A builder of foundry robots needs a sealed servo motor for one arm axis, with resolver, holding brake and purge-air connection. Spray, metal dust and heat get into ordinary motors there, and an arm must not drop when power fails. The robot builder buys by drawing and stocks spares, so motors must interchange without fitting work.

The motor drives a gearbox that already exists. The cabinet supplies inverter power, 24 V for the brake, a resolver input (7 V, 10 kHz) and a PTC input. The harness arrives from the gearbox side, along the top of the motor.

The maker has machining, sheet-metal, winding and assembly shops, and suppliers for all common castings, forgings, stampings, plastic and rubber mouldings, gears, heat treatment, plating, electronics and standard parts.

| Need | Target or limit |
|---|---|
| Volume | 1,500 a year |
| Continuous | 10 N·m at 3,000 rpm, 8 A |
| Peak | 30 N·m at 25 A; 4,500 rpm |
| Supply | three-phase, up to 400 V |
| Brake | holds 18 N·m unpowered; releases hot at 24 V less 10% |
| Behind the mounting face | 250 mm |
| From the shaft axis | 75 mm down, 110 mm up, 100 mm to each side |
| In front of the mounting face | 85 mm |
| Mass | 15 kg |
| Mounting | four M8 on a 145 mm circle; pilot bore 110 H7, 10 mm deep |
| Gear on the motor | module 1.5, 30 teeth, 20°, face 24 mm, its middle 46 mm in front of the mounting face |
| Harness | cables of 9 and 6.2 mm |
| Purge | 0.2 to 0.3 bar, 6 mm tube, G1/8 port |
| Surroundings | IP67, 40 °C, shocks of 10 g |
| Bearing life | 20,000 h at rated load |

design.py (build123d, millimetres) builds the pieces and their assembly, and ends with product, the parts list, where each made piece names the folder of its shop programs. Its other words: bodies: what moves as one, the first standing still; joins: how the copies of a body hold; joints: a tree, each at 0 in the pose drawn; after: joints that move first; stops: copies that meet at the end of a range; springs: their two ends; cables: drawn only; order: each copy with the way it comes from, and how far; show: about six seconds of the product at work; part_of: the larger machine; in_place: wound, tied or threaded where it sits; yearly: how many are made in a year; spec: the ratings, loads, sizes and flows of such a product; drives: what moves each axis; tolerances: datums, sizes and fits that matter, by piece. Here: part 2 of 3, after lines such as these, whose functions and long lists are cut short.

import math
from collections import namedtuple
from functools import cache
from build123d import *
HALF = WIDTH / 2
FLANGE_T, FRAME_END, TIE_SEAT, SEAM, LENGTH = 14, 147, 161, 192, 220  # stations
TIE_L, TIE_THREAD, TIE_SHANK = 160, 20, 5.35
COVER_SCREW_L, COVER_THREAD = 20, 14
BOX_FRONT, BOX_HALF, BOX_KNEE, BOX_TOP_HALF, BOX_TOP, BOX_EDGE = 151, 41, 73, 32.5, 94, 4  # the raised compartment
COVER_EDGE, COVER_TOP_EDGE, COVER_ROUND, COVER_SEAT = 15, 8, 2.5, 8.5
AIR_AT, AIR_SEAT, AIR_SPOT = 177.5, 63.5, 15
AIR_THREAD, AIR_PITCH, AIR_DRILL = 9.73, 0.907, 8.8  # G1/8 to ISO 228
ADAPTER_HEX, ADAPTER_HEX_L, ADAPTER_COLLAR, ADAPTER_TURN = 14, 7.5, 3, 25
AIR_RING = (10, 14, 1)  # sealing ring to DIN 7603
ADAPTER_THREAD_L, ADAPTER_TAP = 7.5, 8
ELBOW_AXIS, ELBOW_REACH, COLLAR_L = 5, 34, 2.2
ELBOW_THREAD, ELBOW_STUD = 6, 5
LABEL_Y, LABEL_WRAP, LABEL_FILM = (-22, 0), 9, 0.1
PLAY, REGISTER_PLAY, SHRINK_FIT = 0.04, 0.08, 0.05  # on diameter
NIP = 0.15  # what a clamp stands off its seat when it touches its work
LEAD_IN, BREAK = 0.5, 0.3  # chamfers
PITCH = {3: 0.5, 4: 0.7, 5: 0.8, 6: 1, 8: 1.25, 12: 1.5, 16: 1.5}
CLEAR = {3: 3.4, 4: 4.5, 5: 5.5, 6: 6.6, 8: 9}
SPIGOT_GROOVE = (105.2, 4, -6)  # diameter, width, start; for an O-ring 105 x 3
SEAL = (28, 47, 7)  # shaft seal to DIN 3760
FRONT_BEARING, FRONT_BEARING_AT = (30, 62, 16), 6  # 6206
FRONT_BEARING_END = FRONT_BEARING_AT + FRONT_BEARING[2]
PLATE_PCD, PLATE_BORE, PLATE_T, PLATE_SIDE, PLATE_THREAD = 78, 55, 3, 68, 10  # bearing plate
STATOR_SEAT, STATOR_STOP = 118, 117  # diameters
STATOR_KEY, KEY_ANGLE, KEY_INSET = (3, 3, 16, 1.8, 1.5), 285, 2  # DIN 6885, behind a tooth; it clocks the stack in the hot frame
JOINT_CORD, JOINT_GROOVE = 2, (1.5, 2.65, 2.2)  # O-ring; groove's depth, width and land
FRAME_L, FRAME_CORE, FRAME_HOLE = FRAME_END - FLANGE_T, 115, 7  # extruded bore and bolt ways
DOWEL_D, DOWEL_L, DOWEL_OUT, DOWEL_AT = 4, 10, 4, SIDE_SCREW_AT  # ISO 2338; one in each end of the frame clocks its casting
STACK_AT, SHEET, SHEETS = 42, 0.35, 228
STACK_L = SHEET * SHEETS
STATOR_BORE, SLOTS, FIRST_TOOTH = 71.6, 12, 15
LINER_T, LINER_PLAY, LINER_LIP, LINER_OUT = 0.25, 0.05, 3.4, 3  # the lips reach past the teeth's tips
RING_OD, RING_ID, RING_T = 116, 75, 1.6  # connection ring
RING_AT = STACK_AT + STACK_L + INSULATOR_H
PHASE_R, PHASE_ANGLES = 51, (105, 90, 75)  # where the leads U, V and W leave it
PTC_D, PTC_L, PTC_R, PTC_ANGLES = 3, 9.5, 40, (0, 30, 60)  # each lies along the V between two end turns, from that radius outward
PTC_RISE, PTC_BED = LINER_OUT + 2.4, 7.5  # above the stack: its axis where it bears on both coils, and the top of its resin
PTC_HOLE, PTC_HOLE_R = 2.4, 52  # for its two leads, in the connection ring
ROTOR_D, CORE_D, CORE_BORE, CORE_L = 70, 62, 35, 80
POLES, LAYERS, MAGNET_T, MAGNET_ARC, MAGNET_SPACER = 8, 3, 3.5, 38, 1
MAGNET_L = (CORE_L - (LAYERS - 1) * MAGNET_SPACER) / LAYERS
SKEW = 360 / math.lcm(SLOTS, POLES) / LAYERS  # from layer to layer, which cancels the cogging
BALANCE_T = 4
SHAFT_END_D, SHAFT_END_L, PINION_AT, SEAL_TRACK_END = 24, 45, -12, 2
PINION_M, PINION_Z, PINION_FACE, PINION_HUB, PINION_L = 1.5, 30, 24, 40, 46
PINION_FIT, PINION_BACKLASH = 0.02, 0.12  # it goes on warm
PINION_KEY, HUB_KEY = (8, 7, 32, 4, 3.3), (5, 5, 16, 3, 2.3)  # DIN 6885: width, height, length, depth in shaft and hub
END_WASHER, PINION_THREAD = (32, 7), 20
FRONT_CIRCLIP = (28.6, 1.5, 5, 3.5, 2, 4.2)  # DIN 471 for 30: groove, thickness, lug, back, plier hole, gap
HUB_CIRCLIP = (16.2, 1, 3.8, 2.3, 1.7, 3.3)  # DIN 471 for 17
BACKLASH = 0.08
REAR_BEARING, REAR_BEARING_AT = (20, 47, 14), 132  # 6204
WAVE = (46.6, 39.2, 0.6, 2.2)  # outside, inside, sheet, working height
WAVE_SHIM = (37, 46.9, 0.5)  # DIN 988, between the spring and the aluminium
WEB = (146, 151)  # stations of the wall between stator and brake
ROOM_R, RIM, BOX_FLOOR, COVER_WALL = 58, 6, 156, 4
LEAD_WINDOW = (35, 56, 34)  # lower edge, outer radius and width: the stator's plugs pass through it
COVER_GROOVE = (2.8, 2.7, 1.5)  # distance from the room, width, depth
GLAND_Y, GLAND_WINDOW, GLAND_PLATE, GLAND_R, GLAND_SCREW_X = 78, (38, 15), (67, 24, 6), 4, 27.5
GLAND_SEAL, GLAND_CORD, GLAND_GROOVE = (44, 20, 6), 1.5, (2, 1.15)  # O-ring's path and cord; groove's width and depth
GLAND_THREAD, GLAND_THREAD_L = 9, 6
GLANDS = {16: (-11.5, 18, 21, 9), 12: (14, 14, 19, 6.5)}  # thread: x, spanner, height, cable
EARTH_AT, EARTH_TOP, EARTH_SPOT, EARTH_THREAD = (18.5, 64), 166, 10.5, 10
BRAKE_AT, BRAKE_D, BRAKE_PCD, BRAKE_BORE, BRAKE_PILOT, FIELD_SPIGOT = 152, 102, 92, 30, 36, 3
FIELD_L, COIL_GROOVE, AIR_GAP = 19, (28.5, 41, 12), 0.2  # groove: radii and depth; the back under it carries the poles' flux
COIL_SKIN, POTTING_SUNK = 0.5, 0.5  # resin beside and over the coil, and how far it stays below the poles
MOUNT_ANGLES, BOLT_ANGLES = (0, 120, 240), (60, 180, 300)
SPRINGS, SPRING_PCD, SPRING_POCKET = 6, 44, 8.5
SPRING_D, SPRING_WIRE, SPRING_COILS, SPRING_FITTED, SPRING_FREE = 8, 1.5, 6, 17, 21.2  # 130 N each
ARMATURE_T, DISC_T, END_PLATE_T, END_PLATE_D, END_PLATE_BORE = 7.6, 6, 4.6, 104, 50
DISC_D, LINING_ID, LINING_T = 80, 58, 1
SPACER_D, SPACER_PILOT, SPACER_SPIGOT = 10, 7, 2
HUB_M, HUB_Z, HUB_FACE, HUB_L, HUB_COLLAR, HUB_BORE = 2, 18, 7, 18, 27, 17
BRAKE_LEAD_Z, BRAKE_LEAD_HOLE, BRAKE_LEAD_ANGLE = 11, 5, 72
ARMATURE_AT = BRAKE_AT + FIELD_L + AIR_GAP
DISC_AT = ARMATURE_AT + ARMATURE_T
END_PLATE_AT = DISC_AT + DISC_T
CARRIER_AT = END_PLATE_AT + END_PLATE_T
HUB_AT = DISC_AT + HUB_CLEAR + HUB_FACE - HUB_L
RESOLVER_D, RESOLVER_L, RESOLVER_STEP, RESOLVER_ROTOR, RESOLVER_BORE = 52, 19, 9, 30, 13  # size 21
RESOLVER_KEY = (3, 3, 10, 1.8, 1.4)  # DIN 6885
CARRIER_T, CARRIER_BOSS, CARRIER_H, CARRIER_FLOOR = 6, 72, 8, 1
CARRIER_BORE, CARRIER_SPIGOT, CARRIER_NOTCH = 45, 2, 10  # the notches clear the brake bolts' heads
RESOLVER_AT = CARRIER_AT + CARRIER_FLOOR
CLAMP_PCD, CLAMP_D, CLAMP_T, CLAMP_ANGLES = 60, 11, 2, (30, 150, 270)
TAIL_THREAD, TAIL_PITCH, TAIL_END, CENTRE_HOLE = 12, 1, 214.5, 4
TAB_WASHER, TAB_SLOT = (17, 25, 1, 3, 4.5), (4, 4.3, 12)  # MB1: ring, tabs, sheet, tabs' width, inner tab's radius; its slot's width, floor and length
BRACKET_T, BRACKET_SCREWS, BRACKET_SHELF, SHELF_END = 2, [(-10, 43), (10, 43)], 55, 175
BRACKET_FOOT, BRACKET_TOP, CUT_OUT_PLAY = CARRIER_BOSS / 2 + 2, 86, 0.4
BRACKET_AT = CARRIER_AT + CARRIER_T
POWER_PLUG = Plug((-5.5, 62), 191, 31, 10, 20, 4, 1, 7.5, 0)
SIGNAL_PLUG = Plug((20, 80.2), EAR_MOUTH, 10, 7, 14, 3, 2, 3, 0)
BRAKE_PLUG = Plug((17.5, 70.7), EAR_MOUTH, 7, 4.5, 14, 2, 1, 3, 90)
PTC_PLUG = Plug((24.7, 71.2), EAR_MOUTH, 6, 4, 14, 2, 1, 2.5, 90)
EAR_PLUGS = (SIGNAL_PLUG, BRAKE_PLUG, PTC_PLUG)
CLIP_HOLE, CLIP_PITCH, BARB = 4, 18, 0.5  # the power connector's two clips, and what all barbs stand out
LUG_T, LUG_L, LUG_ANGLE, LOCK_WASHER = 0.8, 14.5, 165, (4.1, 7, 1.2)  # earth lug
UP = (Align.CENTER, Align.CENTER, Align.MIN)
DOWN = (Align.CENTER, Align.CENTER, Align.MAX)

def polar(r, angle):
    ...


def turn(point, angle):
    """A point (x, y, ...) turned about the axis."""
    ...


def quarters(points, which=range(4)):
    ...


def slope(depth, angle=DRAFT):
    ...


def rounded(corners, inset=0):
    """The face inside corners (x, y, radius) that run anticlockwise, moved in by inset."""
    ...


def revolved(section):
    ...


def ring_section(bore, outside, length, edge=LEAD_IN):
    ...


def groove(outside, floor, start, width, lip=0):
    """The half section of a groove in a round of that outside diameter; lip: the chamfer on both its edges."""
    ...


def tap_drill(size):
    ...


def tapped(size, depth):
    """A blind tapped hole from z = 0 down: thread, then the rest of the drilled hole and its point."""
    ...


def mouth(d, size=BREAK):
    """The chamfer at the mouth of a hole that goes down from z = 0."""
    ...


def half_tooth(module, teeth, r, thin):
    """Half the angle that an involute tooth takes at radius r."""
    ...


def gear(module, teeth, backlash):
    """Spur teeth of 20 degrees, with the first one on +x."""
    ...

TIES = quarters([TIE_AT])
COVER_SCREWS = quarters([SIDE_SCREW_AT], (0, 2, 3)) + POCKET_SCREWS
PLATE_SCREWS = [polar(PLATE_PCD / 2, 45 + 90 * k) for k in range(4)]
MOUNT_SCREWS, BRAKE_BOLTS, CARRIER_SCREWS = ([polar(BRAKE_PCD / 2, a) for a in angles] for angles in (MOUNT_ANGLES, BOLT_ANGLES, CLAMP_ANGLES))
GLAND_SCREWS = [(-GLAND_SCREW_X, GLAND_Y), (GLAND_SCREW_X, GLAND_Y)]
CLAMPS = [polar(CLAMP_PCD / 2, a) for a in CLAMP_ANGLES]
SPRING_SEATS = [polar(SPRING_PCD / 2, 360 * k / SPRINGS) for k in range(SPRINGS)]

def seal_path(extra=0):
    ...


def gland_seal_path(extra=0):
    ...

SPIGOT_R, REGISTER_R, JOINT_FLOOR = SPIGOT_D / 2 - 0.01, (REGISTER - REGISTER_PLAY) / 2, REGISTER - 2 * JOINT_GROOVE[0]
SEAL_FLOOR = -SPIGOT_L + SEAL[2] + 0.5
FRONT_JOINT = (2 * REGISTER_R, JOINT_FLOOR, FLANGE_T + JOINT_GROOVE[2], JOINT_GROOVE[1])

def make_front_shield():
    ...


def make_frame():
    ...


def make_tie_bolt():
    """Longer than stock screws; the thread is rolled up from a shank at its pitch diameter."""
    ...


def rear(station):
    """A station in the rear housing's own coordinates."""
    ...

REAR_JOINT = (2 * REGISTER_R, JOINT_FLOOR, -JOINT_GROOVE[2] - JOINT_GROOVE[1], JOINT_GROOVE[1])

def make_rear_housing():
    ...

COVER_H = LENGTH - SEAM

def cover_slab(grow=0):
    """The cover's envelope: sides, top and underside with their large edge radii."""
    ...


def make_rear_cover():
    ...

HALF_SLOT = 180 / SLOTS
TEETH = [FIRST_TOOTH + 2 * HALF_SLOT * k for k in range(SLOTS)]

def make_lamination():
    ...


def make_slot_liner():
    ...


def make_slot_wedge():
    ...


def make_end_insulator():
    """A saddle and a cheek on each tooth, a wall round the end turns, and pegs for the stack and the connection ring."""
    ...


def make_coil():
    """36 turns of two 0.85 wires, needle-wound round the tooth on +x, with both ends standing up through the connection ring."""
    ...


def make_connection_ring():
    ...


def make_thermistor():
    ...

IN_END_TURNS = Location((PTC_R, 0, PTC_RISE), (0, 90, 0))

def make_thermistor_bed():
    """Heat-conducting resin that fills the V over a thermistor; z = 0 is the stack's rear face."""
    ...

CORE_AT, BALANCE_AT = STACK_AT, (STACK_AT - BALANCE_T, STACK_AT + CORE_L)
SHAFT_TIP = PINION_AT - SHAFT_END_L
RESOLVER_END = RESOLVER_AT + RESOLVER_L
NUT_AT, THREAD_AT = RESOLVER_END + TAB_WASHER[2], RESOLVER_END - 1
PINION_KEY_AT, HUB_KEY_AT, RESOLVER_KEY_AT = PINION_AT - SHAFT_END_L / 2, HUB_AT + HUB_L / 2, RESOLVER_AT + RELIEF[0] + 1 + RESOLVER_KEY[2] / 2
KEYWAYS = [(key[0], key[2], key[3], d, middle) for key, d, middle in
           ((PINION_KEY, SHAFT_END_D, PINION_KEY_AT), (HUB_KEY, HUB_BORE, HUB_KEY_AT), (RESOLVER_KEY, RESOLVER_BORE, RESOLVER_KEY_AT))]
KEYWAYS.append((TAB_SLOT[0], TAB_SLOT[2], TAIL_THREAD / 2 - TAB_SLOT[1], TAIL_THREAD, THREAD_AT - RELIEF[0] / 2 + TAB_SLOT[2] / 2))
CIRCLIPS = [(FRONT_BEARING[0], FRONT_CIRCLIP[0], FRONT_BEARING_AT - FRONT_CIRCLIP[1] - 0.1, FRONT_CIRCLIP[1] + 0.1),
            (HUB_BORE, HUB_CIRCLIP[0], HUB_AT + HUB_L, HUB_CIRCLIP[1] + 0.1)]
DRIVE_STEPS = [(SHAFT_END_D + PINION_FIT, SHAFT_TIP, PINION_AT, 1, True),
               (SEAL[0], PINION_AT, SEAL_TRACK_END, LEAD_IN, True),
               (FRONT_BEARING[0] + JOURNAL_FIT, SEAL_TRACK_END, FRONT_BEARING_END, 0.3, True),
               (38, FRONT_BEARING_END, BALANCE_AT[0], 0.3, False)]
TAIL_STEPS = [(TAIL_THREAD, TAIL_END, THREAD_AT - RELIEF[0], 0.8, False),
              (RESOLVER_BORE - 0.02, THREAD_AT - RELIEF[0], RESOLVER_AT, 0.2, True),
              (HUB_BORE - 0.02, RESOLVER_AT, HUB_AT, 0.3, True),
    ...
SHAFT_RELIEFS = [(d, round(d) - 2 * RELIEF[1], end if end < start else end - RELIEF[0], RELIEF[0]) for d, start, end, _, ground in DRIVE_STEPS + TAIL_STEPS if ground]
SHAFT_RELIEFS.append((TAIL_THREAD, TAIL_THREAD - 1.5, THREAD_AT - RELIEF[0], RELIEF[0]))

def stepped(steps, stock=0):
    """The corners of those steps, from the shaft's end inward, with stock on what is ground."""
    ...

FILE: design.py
def make_shaft():
    with BuildPart() as shaft:
        add(revolved([(0, SHAFT_TIP), *stepped(DRIVE_STEPS), *stepped(TAIL_STEPS)[::-1], (0, TAIL_END)]))
        for d, floor, start, width in SHAFT_RELIEFS + CIRCLIPS:
            add(revolved(groove(d, floor, start, width)), mode=Mode.SUBTRACT)
        for width, length, depth, d, middle in KEYWAYS:
            with BuildSketch(Plane.YZ.offset(d / 2 - depth)):
                with Locations((0, middle)):
                    SlotOverall(length, width, 90)
            extrude(amount=2 * depth, mode=Mode.SUBTRACT)
        with Locations(Location((0, 0, SHAFT_TIP), (180, 0, 0))):
            add(tapped(8, PINION_THREAD), mode=Mode.SUBTRACT)
        add(revolved([(0, TAIL_END), (CENTRE_HOLE / 2, TAIL_END), (0, TAIL_END - slope(CENTRE_HOLE / 2, 60))]), mode=Mode.SUBTRACT)
    return shaft.part


CORE_SECTION = ring_section(CORE_BORE, CORE_D, CORE_L)
BALANCE_SECTION = ring_section(CORE_BORE, CORE_D + 2 * MAGNET_T, BALANCE_T)


def make_rotor_core():
    return revolved(CORE_SECTION)


def make_balance_ring():
    return revolved(BALANCE_SECTION)


def make_magnet():
    """North and south poles have the same shape."""
    with BuildPart() as magnet:
        with BuildSketch(Plane.XZ):
            with Locations((CORE_D / 2 + 0.02, 0)):  # on a line of adhesive
                Rectangle(MAGNET_T - 0.02, MAGNET_L, align=(Align.MIN, Align.MIN))
        revolve(axis=Axis.Z, revolution_arc=MAGNET_ARC)
    return magnet.part


MAGNET_SPACER_D = (CORE_D + 0.3, CORE_D + 2 * MAGNET_T - 0.3)


def make_magnet_spacer():
    with BuildPart() as spacer:
        with BuildSketch():
            Circle(MAGNET_SPACER_D[1] / 2)
            Circle(MAGNET_SPACER_D[0] / 2, mode=Mode.SUBTRACT)
        extrude(amount=MAGNET_SPACER)
    return spacer.part


def tube(bore, outside, length):
    with BuildPart() as body:
        Cylinder(outside / 2, length, align=UP)
        Hole(bore / 2)
    return body.part


def make_rotor_band():
    return tube(CORE_D + 2 * MAGNET_T, ROTOR_D, CORE_L)


def geared_section(bore, hub, tip, face, length):
    """A wheel blank: the hub from z = 0, the teeth at the far end."""
    return [(bore / 2, 0, BREAK), (hub / 2, 0, LEAD_IN), (hub / 2, length - face), (tip / 2, length - face, LEAD_IN), (tip / 2, length, LEAD_IN), (bore / 2, length, LEAD_IN)]


def toothed(section, module, teeth, backlash, key):
    with BuildPart() as wheel:
        add(gear(module, teeth, backlash))
        extrude(amount=section[-1][1])
        add(revolved(section), mode=Mode.INTERSECT)
        Box(section[0][0] + key[4], key[0], section[-1][1], align=(Align.MIN, Align.CENTER, Align.MIN), mode=Mode.SUBTRACT)  # keyway to DIN 6885
    return wheel.part


PINION_SECTION = geared_section(SHAFT_END_D, PINION_HUB, PINION_M * (PINION_Z + 2), PINION_FACE, PINION_L)
HUB_SECTION = geared_section(HUB_BORE, HUB_COLLAR, HUB_M * (HUB_Z + 2), HUB_FACE, HUB_L)
WASHER_SECTION = ring_section(CLEAR[8], *END_WASHER)


def make_pinion():
    return toothed(PINION_SECTION, PINION_M, PINION_Z, PINION_BACKLASH, PINION_KEY)


def make_end_washer():
    return revolved(WASHER_SECTION)


PLATE = quarters([(PLATE_SIDE / 2, PLATE_SIDE / 2, 6)])


def make_bearing_plate():
    with BuildPart() as plate:
        with BuildSketch():
            add(rounded(PLATE))
            Circle(PLATE_BORE / 2, mode=Mode.SUBTRACT)
            with Locations(*PLATE_SCREWS):
                Circle(CLEAR[4] / 2, mode=Mode.SUBTRACT)
        extrude(amount=PLATE_T)
    return plate.part


# ---------------------------------------------------------------- brake
SPACER_SEAT = SPACER_SPIGOT + 0.5
FIELD_SECTION = [(BRAKE_BORE / 2, -FIELD_SPIGOT, LEAD_IN), ((BRAKE_PILOT - PLAY) / 2, -FIELD_SPIGOT, LEAD_IN), ((BRAKE_PILOT - PLAY) / 2, 0),
                 (BRAKE_D / 2, 0, LEAD_IN), (BRAKE_D / 2, FIELD_L, LEAD_IN), (BRAKE_BORE / 2, FIELD_L, LEAD_IN)]
LEAD_WAY = Rot(0, 0, BRAKE_LEAD_ANGLE) * Rot(0, 90, 0)  # z points out along the coil's leads
GROOVE_FLOOR, SPRING_FLOOR = FIELD_L - COIL_GROOVE[2], FIELD_L + AIR_GAP - SPRING_FITTED


def make_field_core():
    with BuildPart() as core:
        add(revolved(FIELD_SECTION))
        with Locations((0, 0, GROOVE_FLOOR)):
            add(tube(2 * COIL_GROOVE[0], 2 * COIL_GROOVE[1], FIELD_L), mode=Mode.SUBTRACT)
        with Locations(*[(x, y, SPRING_FLOOR) for x, y in SPRING_SEATS]):
            Cylinder(SPRING_POCKET / 2, FIELD_L, align=UP, mode=Mode.SUBTRACT)
        with Locations(*MOUNT_SCREWS):
            Hole(CLEAR[5] / 2)
        with Locations(*[(x, y, FIELD_L) for x, y in BRAKE_BOLTS]):
            CounterBoreHole(5 / 2, SPACER_PILOT / 2, SPACER_SEAT)
            add(mouth(SPACER_PILOT), mode=Mode.SUBTRACT)
        with Locations(Pos(*polar(BRAKE_D / 2, BRAKE_LEAD_ANGLE), BRAKE_LEAD_Z) * LEAD_WAY):
            Cylinder(BRAKE_LEAD_HOLE / 2, BRAKE_D / 2 - COIL_GROOVE[1] + 1, align=DOWN, mode=Mode.SUBTRACT)
    return core.part


def make_brake_coil():
    """650 turns of 0.4 wire, wound in layers and taped."""
    return tube(2 * (COIL_GROOVE[0] + COIL_SKIN), 2 * (COIL_GROOVE[1] - COIL_SKIN), COIL_GROOVE[2] - POTTING_SUNK - COIL_SKIN)


def make_potting():
    with BuildPart() as resin:
        add(tube(2 * COIL_GROOVE[0], 2 * COIL_GROOVE[1], COIL_GROOVE[2] - POTTING_SUNK))
        add(make_brake_coil(), mode=Mode.SUBTRACT)
        with Locations(Pos(*polar(COIL_GROOVE[1] + 1, BRAKE_LEAD_ANGLE), BRAKE_LEAD_Z - GROOVE_FLOOR) * LEAD_WAY):
            Cylinder(BRAKE_LEAD_HOLE / 2, 4, align=DOWN, mode=Mode.SUBTRACT)
    return resin.part


def make_brake_spring():
    return tube(SPRING_D - 2 * SPRING_WIRE, SPRING_D, SPRING_FITTED)


ARMATURE_SLOT = SPACER_D + 0.4


def slotted_ring(bore, outside, angles):
    with BuildSketch() as outline:
        Circle(outside / 2)
        for angle in angles:
            SlotCenterPoint(polar(outside / 2, angle), polar(BRAKE_PCD / 2, angle), ARMATURE_SLOT, mode=Mode.SUBTRACT)
        fillet([v for v in outline.vertices() if abs(Vector(v).length - outside / 2) < 0.01], 1.5)
        Circle(bore / 2, mode=Mode.SUBTRACT)
    return outline.sketch.face()


def armature_outline():
    """Three slots run on the spacers and take the torque; three clear the core's screws."""
    return slotted_ring(BRAKE_BORE, BRAKE_D, MOUNT_ANGLES + BOLT_ANGLES)


def make_armature():
    with BuildPart() as armature:
        add(armature_outline())
        extrude(amount=ARMATURE_T, dir=(0, 0, 1))
    return armature.part


SPACER_L = AIR_GAP + ARMATURE_T + DISC_T  # sets the air gap; spacers are matched to armature and disc within 0.03
SPACER_SECTION = [(5.3 / 2, -SPACER_SPIGOT), ((SPACER_PILOT - PLAY) / 2, -SPACER_SPIGOT, 0.3), ((SPACER_PILOT - PLAY) / 2, 0), (SPACER_D / 2, 0),
                  (SPACER_D / 2, SPACER_L), ((SPACER_PILOT - PLAY) / 2, SPACER_L), ((SPACER_PILOT - PLAY) / 2, SPACER_L + SPACER_SPIGOT, 0.3), (5.3 / 2, SPACER_L + SPACER_SPIGOT)]


def make_brake_spacer():
    return revolved(SPACER_SECTION)


def make_brake_hub():
    return toothed(HUB_SECTION, HUB_M, HUB_Z, BACKLASH, HUB_KEY)


SPLINE_MINOR, SPLINE_MAJOR = HUB_M * (HUB_Z - 1.3), HUB_M * (HUB_Z + 2.3)
DISC_CORE_T = DISC_T - 2 * LINING_T


def spline_points():
    """The disc's inner teeth, which slide on the hub's."""
    radii = [SPLINE_MINOR / 2 + (SPLINE_MAJOR - SPLINE_MINOR) / 2 * k / 4 for k in range(5)]
    flank = [(r, half_tooth(HUB_M, HUB_Z, r, -2 * BACKLASH)) for r in radii]
    gap = [(r, -a) for r, a in flank] + flank[::-1]
    return [polar(r, 360 * k / HUB_Z + a) for k in range(HUB_Z) for r, a in gap]


def make_friction_disc():
    """The steel core between the two linings."""
    with BuildPart() as disc:
        with BuildSketch():
            Circle(DISC_D / 2)
            Polygon(*spline_points(), align=None, mode=Mode.SUBTRACT)
        extrude(amount=DISC_CORE_T)
    return disc.part


def make_brake_lining():
    """Two faces at a friction of 0.4, with 790 N at radius 35, hold 22 N m."""
    return tube(LINING_ID, DISC_D, LINING_T)


def end_plate_outline():
    """The core's screws and their driver pass through its slots, so the brake is fitted closed."""
    return slotted_ring(END_PLATE_BORE, END_PLATE_D, MOUNT_ANGLES)


def make_end_plate():
    with BuildPart() as plate:
        add(end_plate_outline())
        extrude(amount=END_PLATE_T, dir=(0, 0, 1))
        with Locations(*CARRIER_SCREWS):
            Hole(4 / 2)
        with Locations((0, 0, END_PLATE_T)):
            add(mouth(END_PLATE_BORE, LEAD_IN), mode=Mode.SUBTRACT)
        with Locations(*[Location((x, y, 0), (180, 0, 0)) for x, y in BRAKE_BOLTS]):
            CounterBoreHole(CLEAR[5] / 2, SPACER_PILOT / 2, SPACER_SEAT)
            add(mouth(SPACER_PILOT), mode=Mode.SUBTRACT)
    return plate.part


# ---------------------------------------------------------------- resolver
CARRIER_SECTION = [(CARRIER_BORE / 2, -CARRIER_SPIGOT), ((END_PLATE_BORE - PLAY) / 2, -CARRIER_SPIGOT, LEAD_IN), ((END_PLATE_BORE - PLAY) / 2, 0),
                   (BRAKE_D / 2, 0, LEAD_IN), (BRAKE_D / 2, CARRIER_T, LEAD_IN), (CARRIER_BOSS / 2, CARRIER_T), (CARRIER_BOSS / 2, CARRIER_H, LEAD_IN),
                   (RESOLVER_D / 2, CARRIER_H, LEAD_IN), (RESOLVER_D / 2, CARRIER_FLOOR), (CARRIER_BORE / 2, CARRIER_FLOOR)]
CLAMP_FOOT = CARRIER_FLOOR + RESOLVER_STEP - CARRIER_H - NIP  # the lip bears first, and the clamp tips onto its heel
CLAMP_SECTION = [(CLEAR[3] / 2, 0), (CLAMP_D / 2 - 2, 0), (CLAMP_D / 2 - 2, CLAMP_FOOT), (CLAMP_D / 2, CLAMP_FOOT), (CLAMP_D / 2, CLAMP_FOOT + CLAMP_T, 0.3), (CLEAR[3] / 2, CLAMP_FOOT + CLAMP_T)]


def make_resolver_carrier():
    with BuildPart() as carrier:
        add(revolved(CARRIER_SECTION))
        with BuildSketch():
            for angle, bolt in zip(BOLT_ANGLES, BRAKE_BOLTS):
                SlotCenterPoint(polar(BRAKE_D / 2, angle), bolt, CARRIER_NOTCH)
        extrude(amount=CARRIER_T, mode=Mode.SUBTRACT)
        with Locations(*CARRIER_SCREWS):
            Hole(CLEAR[4] / 2)
        with Locations(*CLAMPS, *BRACKET_SCREWS):
            Hole(3 / 2)
    return carrier.part


def make_resolver_clamp():
    return revolved(CLAMP_SECTION)


def make_resolver_stator():
    bore, pilot, body = RESOLVER_ROTOR / 2 + 0.4, RESOLVER_D / 2 - 0.02, RESOLVER_D / 2 - 2
    return revolved([(bore, 0), (pilot, 0, LEAD_IN), (pilot, RESOLVER_STEP), (body, RESOLVER_STEP), (body, RESOLVER_L, LEAD_IN), (bore, RESOLVER_L, LEAD_IN)])


def make_resolver_rotor():
    with BuildPart() as rotor:
        add(revolved(ring_section(RESOLVER_BORE, RESOLVER_ROTOR, RESOLVER_L, 0.3)))
        Box(RESOLVER_BORE / 2 + RESOLVER_KEY[4], RESOLVER_KEY[0], RESOLVER_L, align=(Align.MIN, Align.CENTER, Align.MIN), mode=Mode.SUBTRACT)  # keyway to DIN 6885
    return rotor.part


# ---------------------------------------------------------------- connectors, gland plate and air port
# The harness runs straight from its glands over the power connector, in a way of 34 x 19. Its plugs are drawn out of the open housing and
# pushed in from the rear; 25 mm are left behind the power socket, for a plug of 12 and a turn of R9 in its cores.
SHELF_X = [POWER_PLUG.place[0] + side * POWER_PLUG.width / 2 for side in (-1, 1)]
CLIPS = [(POWER_PLUG.place[0] + side * CLIP_PITCH / 2, POWER_PLUG.mouth - POWER_PLUG.length / 2) for side in (-1, 1)]  # x and station
EAR_X, NECK_X, RELIEF_Y = 13, (15.5, 22), BRACKET_SHELF - 2 * BRACKET_T
BRACKET_EAR = [(NECK_X[1], 59, 4), (24, 63.5, 4), (30, 67.3, 2), (30, 77, 4), (27.2, BRACKET_TOP, 2), (EAR_X, BRACKET_TOP, 2), (EAR_X, 65.5, 1), (NECK_X[0], 64.5, 1)]


def bracket_outline(shelf_end):
    """Foot, ear and the shelf's tongue, which reaches to that y."""
    left, right = SHELF_X
    foot = [(left, BRACKET_FOOT + 9, 2), (-15, BRACKET_FOOT, 2), (15, BRACKET_FOOT, 2), (NECK_X[1], BRACKET_FOOT + 9, 2)]
    return foot + BRACKET_EAR + [(NECK_X[0], RELIEF_Y, 2), (right, RELIEF_Y, 2), (right, shelf_end, 0), (left, shelf_end, 0)]


def make_connector_bracket():
    t, shelf, end = BRACKET_T, BRACKET_SHELF, SHELF_END - BRACKET_AT
    with BuildPart() as bracket:
        with BuildSketch():
            add(rounded(bracket_outline(shelf - t)))
            with Locations(*BRACKET_SCREWS):
                Circle(CLEAR[3] / 2, mode=Mode.SUBTRACT)
        extrude(amount=t)
        for plug in EAR_PLUGS:
            with BuildSketch():
                with Locations(plug.place):
                    Rectangle(plug.width + CUT_OUT_PLAY, plug.height + CUT_OUT_PLAY, plug.angle)
            extrude(amount=t, mode=Mode.SUBTRACT)
        with BuildSketch(Plane.YZ.offset(SHELF_X[0])):  # the shelf; its bend has a radius of one thickness
            add(rounded([(shelf - t, 0, 0), (shelf, 0, t), (shelf, end, 0), (shelf + t, end, 0), (shelf + t, t, 2 * t), (shelf - t, t, 0)]))
        extrude(amount=POWER_PLUG.width)
        with Locations(*[Location((x, shelf, station - BRACKET_AT), (-90, 0, 0)) for x, station in CLIPS]):
            Cylinder(CLIP_HOLE / 2, t, align=UP, mode=Mode.SUBTRACT)
    return bracket.part


def socket(plug):
    """A crimp housing with its mouth on z = 0."""
    with BuildPart() as housing:
        Box(plug.width, plug.height, plug.length, align=DOWN)
        with GridLocations(plug.pitch, plug.pitch, plug.columns, plug.rows):
            Box(0.8 * plug.pitch, 0.8 * plug.pitch, 8, align=DOWN, mode=Mode.SUBTRACT)
        with Locations(((1 - plug.columns) * plug.pitch / 2, plug.height / 2, 0)):  # the slot that keys and latches its plug
            Box(0.3 * plug.pitch, plug.height, 6, align=DOWN, mode=Mode.SUBTRACT)
    return housing.part


def make_power_connector():
    """It lies on the shelf, in which two split clips catch."""
    stem, under = CLIP_HOLE / 2 - 0.1, BRACKET_T + 0.05
    clip = revolved([(0, 0), (stem, 0), (stem, under), (CLIP_HOLE / 2 + BARB, under), (stem - BARB, under + 2.5), (0, under + 2.5)])
    with BuildPart() as housing:
        add(socket(POWER_PLUG))
        with Locations((0, POWER_PLUG.height / 2, -2)):  # catch for the harness plug
            Box(5, 2.4, 3, align=DOWN)
        with Locations(*[Location((x - POWER_PLUG.place[0], -POWER_PLUG.height / 2, station - POWER_PLUG.mouth), (90, 0, 0)) for x, station in CLIPS]):
            add(clip)
            Box(2 * BARB + 0.2, 2 * CLIP_HOLE, 2 * CLIP_HOLE, align=UP, mode=Mode.SUBTRACT)
    return housing.part


def ear_socket(plug):
    """Pushed through the bracket's ear from the front: a flange lies on that side, and two barbs catch behind."""
    back, half = BRACKET_AT + BRACKET_T + 0.05 - plug.mouth, plug.width / 2
    with BuildPart() as housing:
        add(socket(plug))
        with Locations((0, 0, BRACKET_AT - plug.mouth)):
            Box(plug.width + 2, plug.height, 1.5, align=DOWN)
        with BuildSketch(Plane.XZ):
            for side in (-1, 1):
                add(Face(Wire.make_polygon([(side * half, back), (side * (half + CUT_OUT_PLAY / 2 + BARB), back), (side * half, back + 3)][::side])))
        extrude(amount=1.2, both=True)
    return housing.part


def make_signal_connector():
    return ear_socket(SIGNAL_PLUG)


def make_brake_connector():
    return ear_socket(BRAKE_PLUG)

def make_thermistor_connector():
    return ear_socket(PTC_PLUG)


def make_lock_washer():
    with BuildPart() as washer:
        add(tube(*LOCK_WASHER))
        Box(LOCK_WASHER[1], 0.4, LOCK_WASHER[2], align=(Align.MIN, Align.CENTER, Align.MIN), mode=Mode.SUBTRACT)
    return washer.part


def make_earth_lug():
    with BuildPart() as lug:
        with BuildSketch():
            Circle(4)
            Rectangle(LUG_L - 4, 3.4, align=(Align.MAX, Align.CENTER))
            Circle(4.3 / 2, mode=Mode.SUBTRACT)
        extrude(amount=LUG_T)
        with BuildSketch(Plane.YZ.offset(-LUG_L)):
            with Locations((0, 2)):
                Circle(2)
        extrude(amount=5)
    return lug.part


def make_gland_plate():
    with BuildPart() as plate:
        with BuildSketch():
            RectangleRounded(*GLAND_PLATE[:2], GLAND_R)
            for thread, (x, *_) in GLANDS.items():
                with Locations((x, 0)):
                    Circle(thread / 2, mode=Mode.SUBTRACT)
            with GridLocations(2 * GLAND_SCREW_X, 0, 2, 1):
                Circle(CLEAR[4] / 2, mode=Mode.SUBTRACT)
        extrude(amount=GLAND_PLATE[2])
    return plate.part


def hexagon(flats, z0, z1):
    """A hexagon with chamfered corners, two of which lie on the x axis."""
    with BuildPart() as nut:
        add(revolved([(0, z0), (0.59 * flats, z0, 0.1 * flats), (0.59 * flats, z1, 0.1 * flats), (0, z1)]))
        with BuildSketch(Plane.XY.offset(z0)):
            RegularPolygon(flats / 2, 6, major_radius=False)
        extrude(amount=z1 - z0, mode=Mode.INTERSECT)
    return nut.part


def gland(thread):
    _, spanner, height, cable = GLANDS[thread]
    with BuildPart() as body:
        add(revolved([(0, -GLAND_THREAD_L), (thread / 2, -GLAND_THREAD_L, 0.7), (thread / 2, 0), (0.47 * spanner, 0), (0.47 * spanner, height), (0, height)]))
        fillet(body.faces().sort_by(Axis.Z)[-1].edges(), 0.28 * spanner)
        add(hexagon(spanner, 0, 5))
        add(hexagon(spanner, 6, 0.64 * height))
        Hole(cable / 2 + 0.4)
        with Locations((0, 0, 5)):
            add(gland_insert(thread), mode=Mode.SUBTRACT)
    return body.part


def gland_insert(thread):
    """The blind sealing insert that a spare motor is shipped with; the harness brings a pierced one."""
    _, _, height, cable = GLANDS[thread]
    return revolved([(0, 0), (cable / 2 + 1.4, 0), (cable / 2 + 1.4, height - 7, 1), (0, height - 7)])


def make_power_gland():
    return gland(16)


def make_power_gland_insert():
    return gland_insert(16)


def make_signal_gland():
    return gland(12)


def make_signal_gland_insert():
    return gland_insert(12)


ADAPTER_L = ADAPTER_COLLAR + ADAPTER_HEX_L
ADAPTER_RELIEF = (AIR_THREAD, 8.4, -1.5, 1.5)
ADAPTER_OUTSIDE = [(AIR_THREAD / 2, -ADAPTER_THREAD_L, 0.6), (AIR_THREAD / 2, 0), (ADAPTER_HEX / 2 - 0.2, 0), (ADAPTER_HEX / 2 - 0.2, ADAPTER_COLLAR),
                   (ADAPTER_HEX / 2 + 1.3, ADAPTER_COLLAR + 0.9), (ADAPTER_HEX / 2 + 1.3, ADAPTER_L - 0.9), (ADAPTER_HEX / 2 - 0.2, ADAPTER_L)]


def make_air_adapter():
    with BuildPart() as adapter:
        with BuildSketch(Plane.XY.offset(-ADAPTER_THREAD_L)):
            RegularPolygon(ADAPTER_HEX / 2, 6, major_radius=False)
        extrude(amount=ADAPTER_THREAD_L + ADAPTER_L)
        add(revolved([(0, -ADAPTER_THREAD_L), *ADAPTER_OUTSIDE, (0, ADAPTER_L)]), mode=Mode.INTERSECT)
        add(revolved(groove(*ADAPTER_RELIEF)), mode=Mode.SUBTRACT)
        with Locations((0, 0, ADAPTER_L)):
            CounterBoreHole(tap_drill(ELBOW_THREAD) / 2, ELBOW_THREAD / 2, ADAPTER_TAP)
    return adapter.part


def make_air_ring():
    return tube(*AIR_RING)


def make_elbow_body():
    """Its stud points to -z and its mouth to +x."""
    end = ELBOW_REACH - COLLAR_L - 0.6
    grooves = [corner for at in (12, 14) for corner in ((5.8, at), (5.4, at), (5.4, at + 0.8), (5.8, at + 0.8))]
    with BuildPart() as body:
        add(revolved([(0, -ELBOW_STUD), (ELBOW_THREAD / 2, -ELBOW_STUD, 0.5), (ELBOW_THREAD / 2, 0), (5.4, 0), (5.4, 1), (4.6, 1.5), (4.6, ELBOW_AXIS), (0, ELBOW_AXIS)]))
        with Locations(Location((0, 0, ELBOW_AXIS), (0, 90, 0))):
            add(revolved([(0, -4.8), (4.7, -4.8, 2), (4.7, 9.5), (5.8, 11), *grooves, (5.8, 19), (4.7, 22), (4.7, end), (0, end)]))
            add(revolved([(0, -1.5), (1.5, -1.5), (1.5, 17), (3.1, 17), (3.1, end - 8), (4.2, end - 8), (4.2, end - 5.5), (3.9, end - 5.5), (3.9, end), (0, end)]), mode=Mode.SUBTRACT)
        with Locations((0, 0, ELBOW_AXIS)):
            Cylinder(1.4, 2 * ELBOW_STUD + ELBOW_AXIS, align=DOWN, mode=Mode.SUBTRACT)
    return body.part


def make_elbow_collar():
    with BuildPart() as collar:
        add(revolved([(3.1, -10), (4.15, -10, 0.3), (4.15, -8.3), (3.85, -8.3), (3.85, -COLLAR_L), (5.6, -COLLAR_L, 0.3), (5.6, 0, LEAD_IN), (3.1, 0, 0.3)]))
        with PolarLocations(3.2, 6):  # the slits of the gripping collet
            Box(1, 0.9, 4, align=DOWN, mode=Mode.SUBTRACT)
    return collar.part


def make_warning_label():
    with BuildPart() as label:
        add(cover_slab(LABEL_FILM))
        add(cover_slab(), mode=Mode.SUBTRACT)
        with Locations((HALF - LABEL_WRAP, LABEL_Y[0], 2)):
            Box(2 * LABEL_WRAP, LABEL_Y[1] - LABEL_Y[0], COVER_H, align=(Align.MIN, Align.MIN, Align.MIN), mode=Mode.INTERSECT)
    return label.part


def make_rating_plate():
    with BuildPart() as plate:
        with BuildSketch():
            RectangleRounded(70, 40, 2)  # on the frame's left side
        extrude(amount=0.3)
    return plate.part


# ---------------------------------------------------------------- standard parts
def cap_screw(d, length):
    """ISO 4762."""
    head, key = {3: (5.5, 2.5), 4: (7, 3), 5: (8.5, 4), 8: (13, 6)}[d]
    with BuildPart() as screw:
        add(revolved([(0, -length), (d / 2, -length, 0.1 * d), (d / 2, 0), (head / 2, 0), (head / 2, d, 0.1 * d), (0, d)]))
        with BuildSketch(Plane.XY.offset(d)):
            RegularPolygon(key / 2, 6, major_radius=False)
        extrude(amount=-0.55 * d, mode=Mode.SUBTRACT)
    return screw.part


def make_cover_screw():
    """ISO 14583 M5: a pan head with a hexalobular socket T25."""
    with BuildPart() as screw:
        add(revolved([(0, -COVER_SCREW_L), (2.5, -COVER_SCREW_L, 0.5), (2.5, 0), (4.75, 0), (4.75, 3.7), (0, 3.7)]))
        fillet(screw.faces().sort_by(Axis.Z)[-1].edges(), 2)
        with BuildSketch(Plane.XY.offset(3.7)):
            Circle(2.25)
            with PolarLocations(2.5, 6):
                Circle(0.88, mode=Mode.SUBTRACT)
        extrude(amount=-2, mode=Mode.SUBTRACT)
    return screw.part


def bearing_ring(size, outer):
    bore, outside, width = size
    land, edge, ball = bore / 2 + 0.16 * (outside - bore), 0.6, 0.28 * (outside - bore)
    with BuildPart() as ring:
        if outer:
            add(revolved([(land + 0.3, 0), (outside / 2, 0, edge), (outside / 2, width, edge), (land + 0.3, width)]))
        else:
            add(revolved([(bore / 2, 0, edge), (land, 0), (land, width), (bore / 2, width, edge)]))
        with Locations((0, 0, width / 2)):
            Torus((bore + outside) / 4 + 0.5, ball / 2 + (0 if outer else 0.05), mode=Mode.ADD if outer else Mode.SUBTRACT)
    return ring.part


def circlip(floor, thickness, lug, back, hole, gap):
    with BuildPart() as ring:
        with BuildSketch():
            with Locations((0, 0.2 * back)):
                Circle(floor / 2 + 0.8 * back)
            Rectangle(gap + 4 * hole, floor, align=(Align.CENTER, Align.MAX))
            Circle(floor / 2 + lug, mode=Mode.INTERSECT)
            Circle(floor / 2, mode=Mode.SUBTRACT)
            Rectangle(gap, floor, align=(Align.CENTER, Align.MAX), mode=Mode.SUBTRACT)
            with Locations(*[(side * (gap / 2 + hole), -floor / 2 - lug / 2 + 0.3) for side in (-1, 1)]):
                Circle(hole / 2, mode=Mode.SUBTRACT)
        extrude(amount=thickness)
    return ring.part


def parallel_key(width, height, length, *_):
    with BuildPart() as key:
        with BuildSketch():
            SlotOverall(length, width)
        extrude(amount=height)
        chamfer(key.edges().group_by(Axis.Z)[0] + key.edges().group_by(Axis.Z)[-1], 0.3)
    return key.part


def o_ring(bore, cord):
    with BuildPart() as ring:
        Torus((bore + cord) / 2, cord / 2)
    return ring.part


def laid_ring(path, cord):
    """An O-ring as it lies in a shaped groove."""
    with BuildPart() as ring:
        with BuildSketch(Plane(path @ 0, z_dir=path % 0)):
            Circle(cord / 2)
        sweep(path=path)
    return ring.part


def make_cover_seal():
    return laid_ring(seal_path(), JOINT_CORD)


def make_gland_seal():
    return laid_ring(gland_seal_path(), GLAND_CORD)


def make_wave_shim():
    return tube(*WAVE_SHIM)


def make_shaft_seal():
    """Its back lies on z = 0 and its lip faces the gearbox oil at +z."""
    r, outer, w = SEAL[0] / 2, SEAL[1] / 2, SEAL[2]
    case = [(outer, 0, 0.6), (outer, w, 0.6), (outer - 2.4, w), (outer - 2.4, 2)]
    lips = [(r + 2.1, 2), (r + 1.8, 3), (r + 2.8, 4.2), (r + 2.8, 6.6), (r + 1.6, 6.6), (r, 5), (r + 1.3, 1.5), (r, 0.7), (r, 0.3), (r + 1.5, 0)]
    return revolved(case + lips)


def make_wave_spring():
    outside, inside, sheet, high = WAVE
    rise = (high - sheet) / 2
    rims = [Edge.make_spline([(*polar(d / 2, a), rise + polar(rise, 3 * a)[0]) for a in range(0, 360, 10)], periodic=True) for d in (inside, outside)]
    with BuildPart() as spring:
        extrude(Face.make_surface_from_curves(*rims), amount=sheet, dir=(0, 0, 1))
    return spring.part


def make_resolver_nut():
    """KM1 to DIN 981."""
    with BuildPart() as nut:
        add(revolved([(TAIL_THREAD / 2, 0), (8.5, 0), (11, 1.4), (11, 4, 0.3), (TAIL_THREAD / 2, 4)]))
        with PolarLocations(11, 4):
            Box(4, 3, 4, align=UP, mode=Mode.SUBTRACT)
    return nut.part


def make_tab_washer():
    """MB1 to DIN 5406, with one tab bent up into a slot of the nut."""
    ring, tabs, sheet, wide, inner = TAB_WASHER
    with BuildPart() as washer:
        with BuildSketch():
            Circle(ring / 2)
            with PolarLocations(ring / 2, 8, 45 + 45 / 2):
                Rectangle(tabs - ring, wide - 0.2)
            Circle(TAIL_THREAD / 2 + 0.1, mode=Mode.SUBTRACT)
            with Locations((inner, 0)):
                Rectangle(9.3 + sheet - inner, wide - 0.2, align=(Align.MIN, Align.CENTER))
        extrude(amount=sheet)
        with Locations((9.3, 0, sheet)):
            Box(sheet, wide - 0.2, 2.5, align=(Align.MIN, Align.CENTER, Align.MIN))
    return washer.part


def make_dowel():
    return revolved([(0, 0), (DOWEL_D / 2, 0, 0.4), (DOWEL_D / 2, DOWEL_L, 0.4), (0, DOWEL_L)])


# ---------------------------------------------------------------- assembly
MOTOR = Location((0, 0, HALF), (90, 0, 0))
GLAND_FACE = BOX_FRONT - GLAND_PLATE[2]
AIR_PORT = MOTOR * Location((AIR_SEAT, 0, AIR_AT), (0, 90, 0))
ELBOW = AIR_PORT * Location((0, 0, AIR_RING[2] + ADAPTER_L), (0, 0, 180))
MAGNET_LAYERS = [CORE_AT + k * (MAGNET_L + MAGNET_SPACER) for k in range(LAYERS)]


def at(station, place=(0, 0), angle=0):
    return MOTOR * Location((*place, station), (0, 0, angle))


def facing_front(station, place=(0, 0)):
    return MOTOR * Location((*place, station), (180, 0, 0))


def in_keyway(station, d, key, angle=0):
    return at(station, angle=angle) * Location((d / 2 - key[3], 0, 0), (0, 90, 0))


def in_groove(_, floor, start, width):
    return at(start + width / 2)


def plugged(plug):
    return at(plug.mouth, plug.place, plug.angle)


if __name__ == "__main__":
    wedge, thermistor_bed, brake_lining, dowel = make_slot_wedge(), make_thermistor_bed(), make_brake_lining(), make_dowel()
    lamination, liner, insulator, coil, thermistor = make_lamination(), make_slot_liner(), make_end_insulator(), make_coil(), make_thermistor()
    magnet, magnet_spacer, balance_ring = make_magnet(), make_magnet_spacer(), make_balance_ring()
    spring, spacer, clamp = make_brake_spring(), make_brake_spacer(), make_resolver_clamp()
    tie_bolt, cover_screw, joint_ring = make_tie_bolt(), make_cover_screw(), o_ring(JOINT_FLOOR, JOINT_CORD)
    m3x6, m3x10, m4x10, m4x12, m5x30 = (cap_screw(*size) for size in ((3, 6), (3, 10), (4, 10), (4, 12), (5, 30)))
    assembly = Compound(children=[
        at(0) * make_front_shield(),  # Front shield-1
        at(FLANGE_T) * make_frame(),  # Frame-1
        at(FRAME_END) * make_rear_housing(),  # Rear housing-1
        at(SEAM) * make_rear_cover(),  # Rear cover-1
        *[at(TIE_SEAT, place) * tie_bolt for place in TIES],  # Tie bolt
        *[at(station, DOWEL_AT) * dowel for station in (FLANGE_T - DOWEL_OUT, FRAME_END + DOWEL_OUT - DOWEL_L)],  # Frame dowel
        *[at(SEAM + COVER_SEAT, place) * cover_screw for place in COVER_SCREWS],  # Cover screw
        in_groove(0, SPIGOT_GROOVE[0], SPIGOT_GROOVE[2], SPIGOT_GROOVE[1]) * o_ring(105, 3),  # Spigot O-ring-1
        in_groove(*FRONT_JOINT) * joint_ring,  # Joint O-ring-1
        in_groove(*REAR_JOINT) * Pos(0, 0, FRAME_END) * joint_ring,  # Joint O-ring-2
        at(SEAM - COVER_GROOVE[2] + JOINT_CORD / 2) * make_cover_seal(),  # Cover O-ring-1
        facing_front(SEAL_FLOOR) * make_shaft_seal(),  # Shaft seal-1
        at(FRONT_BEARING_AT) * bearing_ring(FRONT_BEARING, True),  # Front bearing outer ring-1
        at(FRONT_BEARING_AT) * bearing_ring(FRONT_BEARING, False),  # Front bearing inner ring-1
        at(FRONT_BEARING_END) * make_bearing_plate(),  # Bearing plate-1
        *[at(FRONT_BEARING_END + PLATE_T, place) * m4x10 for place in PLATE_SCREWS],  # Plate screw
        at(REAR_BEARING_AT) * bearing_ring(REAR_BEARING, True),  # Rear bearing outer ring-1
        at(REAR_BEARING_AT) * bearing_ring(REAR_BEARING, False),  # Rear bearing inner ring-1
        at(REAR_BEARING_AT + REAR_BEARING[2]) * make_wave_spring(),  # Wave spring-1
        at(REAR_BEARING_AT + REAR_BEARING[2] + WAVE[3]) * make_wave_shim(),  # Wave spring shim-1
        *[at(STACK_AT + k * SHEET) * lamination for k in range(SHEETS)],  # Stator lamination
        in_keyway(STACK_AT + KEY_INSET + STATOR_KEY[2] / 2, STATOR_SEAT, STATOR_KEY, KEY_ANGLE) * parallel_key(*STATOR_KEY),  # Stator key-1
        *[at(STACK_AT - LINER_OUT, angle=tooth + HALF_SLOT) * liner for tooth in TEETH],  # Slot liner
        *[at(STACK_AT - LINER_OUT, angle=tooth + HALF_SLOT) * wedge for tooth in TEETH],  # Slot wedge
        facing_front(STACK_AT) * insulator,  # End insulator-1
        at(STACK_AT + STACK_L) * insulator,  # End insulator-2
        *[at(STACK_AT, angle=tooth) * coil for tooth in TEETH],  # Stator coil
        at(RING_AT) * make_connection_ring(),  # Connection ring-1
        *[at(STACK_AT + STACK_L, angle=angle) * IN_END_TURNS * thermistor for angle in PTC_ANGLES],  # Thermistor
        *[at(STACK_AT + STACK_L, angle=angle) * thermistor_bed for angle in PTC_ANGLES],  # Thermistor bed
        at(0) * make_shaft(),  # Shaft-1
        at(CORE_AT) * make_rotor_core(),  # Rotor core-1
        *[at(station) * balance_ring for station in BALANCE_AT],  # Balance ring
        *[at(station, angle=360 * k / POLES + layer * SKEW) * magnet for layer, station in enumerate(MAGNET_LAYERS) for k in range(0, POLES, 2)],  # Rotor magnet north
        *[at(station, angle=360 * k / POLES + layer * SKEW) * magnet for layer, station in enumerate(MAGNET_LAYERS) for k in range(1, POLES, 2)],  # Rotor magnet south
        *[at(station - MAGNET_SPACER) * magnet_spacer for station in MAGNET_LAYERS[1:]],  # Magnet spacer
        at(CORE_AT) * make_rotor_band(),  # Rotor band-1
        at(FRONT_BEARING_AT - FRONT_CIRCLIP[1]) * circlip(*FRONT_CIRCLIP),  # Bearing circlip-1
        in_keyway(PINION_KEY_AT, SHAFT_END_D, PINION_KEY) * parallel_key(*PINION_KEY),  # Pinion key-1
        facing_front(PINION_AT) * make_pinion(),  # Pinion-1
        facing_front(PINION_AT - PINION_L) * make_end_washer(),  # End washer-1
        facing_front(PINION_AT - PINION_L - END_WASHER[1]) * cap_screw(8, 25),  # Pinion screw-1
        at(BRAKE_AT) * make_field_core(),  # Brake field core-1
        at(BRAKE_AT + GROOVE_FLOOR) * make_brake_coil(),  # Brake coil-1
        at(BRAKE_AT + GROOVE_FLOOR) * make_potting(),  # Potting-1
        *[at(BRAKE_AT + FIELD_L, place) * m5x30 for place in MOUNT_SCREWS],  # Core screw
        *[at(BRAKE_AT + SPRING_FLOOR, place) * spring for place in SPRING_SEATS],  # Brake spring
        *[at(BRAKE_AT + FIELD_L, place) * spacer for place in BRAKE_BOLTS],  # Brake spacer
        at(ARMATURE_AT) * make_armature(),  # Brake armature-1
        in_keyway(HUB_KEY_AT, HUB_BORE, HUB_KEY) * parallel_key(*HUB_KEY),  # Hub key-1
        at(HUB_AT) * make_brake_hub(),  # Brake hub-1
        at(HUB_AT + HUB_L) * circlip(*HUB_CIRCLIP),  # Hub circlip-1
        at(DISC_AT + LINING_T) * make_friction_disc(),  # Friction disc-1
        *[at(station) * brake_lining for station in (DISC_AT, END_PLATE_AT - LINING_T)],  # Brake lining
        at(END_PLATE_AT) * make_end_plate(),  # Brake end plate-1
        at(CARRIER_AT) * make_resolver_carrier(),  # Resolver carrier-1
        *[at(CARRIER_AT, place) * m5x30 for place in BRAKE_BOLTS],  # Brake bolt
        *[at(CARRIER_AT + CARRIER_T, place) * m4x10 for place in CARRIER_SCREWS],  # Carrier screw
        in_keyway(RESOLVER_KEY_AT, RESOLVER_BORE, RESOLVER_KEY) * parallel_key(*RESOLVER_KEY),  # Resolver key-1
        at(RESOLVER_AT) * make_resolver_rotor(),  # Resolver rotor-1
        at(RESOLVER_END) * make_tab_washer(),  # Tab washer-1
        at(NUT_AT) * make_resolver_nut(),  # Resolver nut-1
        at(RESOLVER_AT) * make_resolver_stator(),  # Resolver stator-1
        *[at(CARRIER_AT + CARRIER_H + NIP, place) * clamp for place in CLAMPS],  # Resolver clamp
        *[at(RESOLVER_AT + RESOLVER_STEP + CLAMP_T, place) * m3x10 for place in CLAMPS],  # Clamp screw
        at(BRACKET_AT) * make_connector_bracket(),  # Connector bracket-1
        *[at(BRACKET_AT + BRACKET_T, place) * m3x6 for place in BRACKET_SCREWS],  # Bracket screw
        plugged(POWER_PLUG) * make_power_connector(),  # Power connector-1
        plugged(SIGNAL_PLUG) * make_signal_connector(),  # Signal connector-1
        plugged(BRAKE_PLUG) * make_brake_connector(),  # Brake connector-1
        plugged(PTC_PLUG) * make_thermistor_connector(),  # Thermistor connector-1
        at(EARTH_TOP, EARTH_AT, LUG_ANGLE - 180) * make_earth_lug(),  # Earth lug-1
        at(EARTH_TOP + LUG_T, EARTH_AT) * make_lock_washer(),  # Earth lock washer-1
        at(EARTH_TOP + LUG_T + LOCK_WASHER[2], EARTH_AT) * m4x10,  # Earth screw-1
        at(BOX_FRONT + GLAND_GROOVE[1] - GLAND_CORD / 2) * make_gland_seal(),  # Gland plate O-ring-1
        at(GLAND_FACE, (0, GLAND_Y)) * make_gland_plate(),  # Gland plate-1
        *[facing_front(GLAND_FACE, place) * m4x12 for place in GLAND_SCREWS],  # Gland screw
        facing_front(GLAND_FACE, (GLANDS[16][0], GLAND_Y)) * make_power_gland(),  # Power gland-1
        facing_front(GLAND_FACE - 5, (GLANDS[16][0], GLAND_Y)) * make_power_gland_insert(),  # Power gland insert-1
        facing_front(GLAND_FACE, (GLANDS[12][0], GLAND_Y)) * make_signal_gland(),  # Signal gland-1
        facing_front(GLAND_FACE - 5, (GLANDS[12][0], GLAND_Y)) * make_signal_gland_insert(),  # Signal gland insert-1
        AIR_PORT * make_air_ring(),  # Air sealing ring-1
        AIR_PORT * Location((0, 0, AIR_RING[2]), (0, 0, ADAPTER_TURN)) * make_air_adapter(),  # Air adapter-1
        ELBOW * make_elbow_body(),  # Air elbow-1
        ELBOW * Location((ELBOW_REACH, 0, ELBOW_AXIS), (0, 90, 0)) * make_elbow_collar(),  # Air elbow collar-1
        at(SEAM) * make_warning_label(),  # Warning label-1
        MOTOR * Location((-HALF, 0, FLANGE_T + FRAME_L / 2), (0, -90, 0)) * make_rating_plate(),  # Rating plate-1
    ])


# ---------------------------------------------------------------- product
def world(x, y, station):
    return [round(x, 2), round(-station, 2), round(y + HALF, 2)]


def way(x, y, along):
    return [x, -along, y]


REARWARD, FORWARD, RIGHT, LEFT = way(0, 0, 1), way(0, 0, -1), way(1, 0, 0), way(-1, 0, 0)
AXIAL = (0, 0, 1)
PAINT = "#85836f paint"


def copies(name, count, first=1):
    return [f"{name}-{k}" for k in range(first, first + count)]


def made(folder, material, finish, **more):
    return {"folder": folder, "material": material, "finish": finish, **more}


def bought(name, material, finish, grams, **more):
    return {"bought": name, "material": material, "finish": finish, "grams": grams, **more}


def thread(male, d, pitch, start, end):
    return {"threads": [{"male": male, "d": d, "pitch": pitch, "from": start, "to": end}]}


def put(names, side=REARWARD, travel=60):
    return {"put": [names] if isinstance(names, str) else names, "from": side, "travel": travel}


def pin(plug, column, row=0):
    """Where a lead enters the back of a connector."""
    x, y = turn(((column - (plug.columns - 1) / 2) * plug.pitch, (row - (plug.rows - 1) / 2) * plug.pitch), plug.angle)
    return (plug.place[0] + x, plug.place[1] + y, plug.mouth - plug.length), AXIAL


def cable(d, colour, *points):
    return {"d": d, "finish": f"{colour} plastic", "through": [["stator", world(*place), way(*(round(v, 2) for v in heading))] for place, heading in points]}


def phase_lead(pad, colour, column):
    """1.5 mm2 in a glass sleeve, through the window and over the brake."""
    end = pin(POWER_PLUG, column)
    shift = end[0][0] - pad[0]
    x = pad[0] + shift / 2
    over_brake = (x, math.sqrt((BRAKE_D / 2 + 2.6) ** 2 - x ** 2), BRAKE_AT), (shift / 24, 0.45, 1)
    return cable(2.6, colour, ((*pad, RING_AT + RING_T), AXIAL), over_brake, end)


def earth_lead():
    """Across the phase leads, below the harness's way."""
    reach, end = polar(LUG_L, LUG_ANGLE), pin(POWER_PLUG, 0)
    barrel, (x, y, z) = (EARTH_AT[0] + reach[0], EARTH_AT[1] + reach[1], EARTH_TOP + 2), end[0]
    return cable(2.2, "green", (barrel, (*polar(1, LUG_ANGLE), 0)), ((x + 6, y + 5, z - 8), (-6, -5, 0)), end)


def brake_lead(colour, column):
    """Out of the core, rearward along it, and round in a bow that lets its connector be drawn out of the housing."""
    side, height, end = 1.8 * column - 0.9, BRAKE_AT + BRAKE_LEAD_Z, pin(BRAKE_PLUG, column)
    outward, (x, y, z) = (*polar(1, BRAKE_LEAD_ANGLE), 0), end[0]
    out = [(turn((r, side, height), BRAKE_LEAD_ANGLE), outward) for r in (COIL_GROOVE[1] - COIL_SKIN, BRAKE_D / 2 - 1)]
    return cable(1.2, colour, *out, (turn((BRAKE_D / 2 + 3.5, side, height + 4.5), BRAKE_LEAD_ANGLE), AXIAL),
                 ((x + 2 - side, y - 8, z - 9 - side), (0, 1, 0.4)), end)


def resolver_cable():
    """Up from the resolver, forward between shelf and ear, and round into its connector."""
    (x, y), height, (end, _) = ((SHELF_X[1] + NECK_X[0]) / 2, POWER_PLUG.place[1] - 1), RESOLVER_END - 4, pin(SIGNAL_PLUG, 1, 0.5)
    turning_point = ((x + end[0]) / 2, (y + end[1]) / 2, end[2] - 10.5), (end[0] - x, end[1] - y, 0)
    start = math.degrees(math.atan2(y, x))
    return cable(2.8, "grey", ((*polar(RESOLVER_D / 2 - 2.2, start), height), (*polar(1, start), 0)), ((*polar(math.hypot(x, y) - 9, start), height), (*polar(1, start), 0)),
                 ((x, y, height - 9), (0, 0, -1)), ((x, y, end[2]), (0, 0, -1)), turning_point, (end, AXIAL))


def thermistor_tail(angle, side):
    """From a thermistor's outer end up through the connection ring."""
    height, bend = STACK_AT + STACK_L + PTC_RISE, PTC_HOLE_R - PTC_R - PTC_L
    return [(turn((PTC_R + PTC_L, side / 2, height), angle), (*polar(1, angle), 0)),
            *[(turn((PTC_HOLE_R, side / 2, z), angle), AXIAL) for z in (height + bend, RING_AT + RING_T)]]


def round_ring(r, angle, rise):
    return (*polar(r, angle), RING_AT + RING_T + rise), (*polar(1, angle + 90), 0)


def thermistor_link(a, b):
    down = [(place, tuple(-v for v in heading)) for place, heading in reversed(thermistor_tail(b, -1))]
    return cable(0.8, "white", *thermistor_tail(a, 1), round_ring(PTC_HOLE_R, a + 4, 3), round_ring(PTC_HOLE_R, b - 4, 3), *down)


def thermistor_lead(start, column):
    """Through the window's right corner, and on beside the brake's leads."""
    end = pin(PTC_PLUG, column)
    (x, y, z), corner = end[0], (LEAD_WINDOW[2] / 2 - 2, PHASE_R + 0.5 + column)
    return cable(0.8, "white", *start, ((corner[0], corner[1] - 3, WEB[0]), (0, 0.6, 1)), ((*corner, BRAKE_AT), (0.2, 0.2, 1)),
                 ((corner[0] + 5.5, corner[1] + 0.5, BRAKE_AT + 14), (0.1, 0.1, 1)), ((x - 1, y - 7, z - 11 - column), (0.5, 1, 0.3)), end)


LAMINATIONS, LINERS, COILS = copies("Stator lamination", SHEETS), copies("Slot liner", SLOTS), copies("Stator coil", SLOTS)
WEDGES, PTC_COPIES, PTC_BEDS = copies("Slot wedge", SLOTS), copies("Thermistor", len(PTC_ANGLES)), copies("Thermistor bed", len(PTC_ANGLES))
PTC_COILS = [[wound for wound, tooth in zip(COILS, TEETH) if (tooth - angle + HALF_SLOT) % 360 <= 2 * HALF_SLOT] for angle in PTC_ANGLES]
MAGNET_RINGS = [[name for pole in ("north", "south") for name in copies(f"Rotor magnet {pole}", POLES // 2, 1 + layer * POLES // 2)] for layer in range(LAYERS)]
MAGNETS, BRAKE_LININGS = [name for ring in MAGNET_RINGS for name in ring], copies("Brake lining", 2)
EAR_CONNECTORS = ["Signal connector-1", "Brake connector-1", "Thermistor connector-1"]
RESOLVER, ELBOW_NAME = "frameless brushless resolver size 21, 1 speed, 7 V 10 kHz", "metal push-in elbow M6, 6 mm tube, long, with sealing ring, 10 bar"
FRONT_BEARING_NAME = "deep-groove ball bearing 6206-2RS C3, 30 x 62 x 16, seals and grease for 150 C"
REAR_BEARING_NAME = "deep-groove ball bearing 6204-2RS C3, 20 x 47 x 14, seals and grease for 150 C"
GLAND_NAMES = {thread_d: f"brass cable gland M{thread_d} x 1.5, IP68, with entry O-ring and blind sealing insert" for thread_d in GLANDS}

product = {
    "name": "Sealed robot servo motor with brake and resolver",
    "yearly": 1500,
    "part_of": "industrial robot arm",
    # Every screw is set with threadlocker, except the earth screw, which has its lock washer.
    "pieces": {
        "Front shield": made("front_shield", "aluminium A356", PAINT,
                             threads=[thread(False, 6, PITCH[6], [x, y, FLANGE_T], [x, y, 0])["threads"][0] for x, y in TIES]),
        "Frame": made("frame", "aluminium 6063-T6", PAINT),
        "Rear housing": made("rear_housing", "aluminium A356", PAINT, **thread(False, AIR_THREAD, AIR_PITCH, [AIR_SEAT, 0, rear(AIR_AT)], [ROOM_R - 1, 0, rear(AIR_AT)])),
        "Rear cover": made("rear_cover", "aluminium A356", PAINT),

        "Tie bolt": made("tie_bolt", "bolt steel 23MnB4", PAINT, **thread(True, 6, PITCH[6], [0, 0, TIE_THREAD - TIE_L], [0, 0, -TIE_L])),
        "Bearing plate": made("bearing_plate", "structural steel S355", "zinc steel"),
        "Stator lamination": made("lamination", "electrical steel M270-35A", "dark grey steel"),
        "Slot liner": made("slot_liner", "PET", "#efe8d0 plastic", flexible=True),
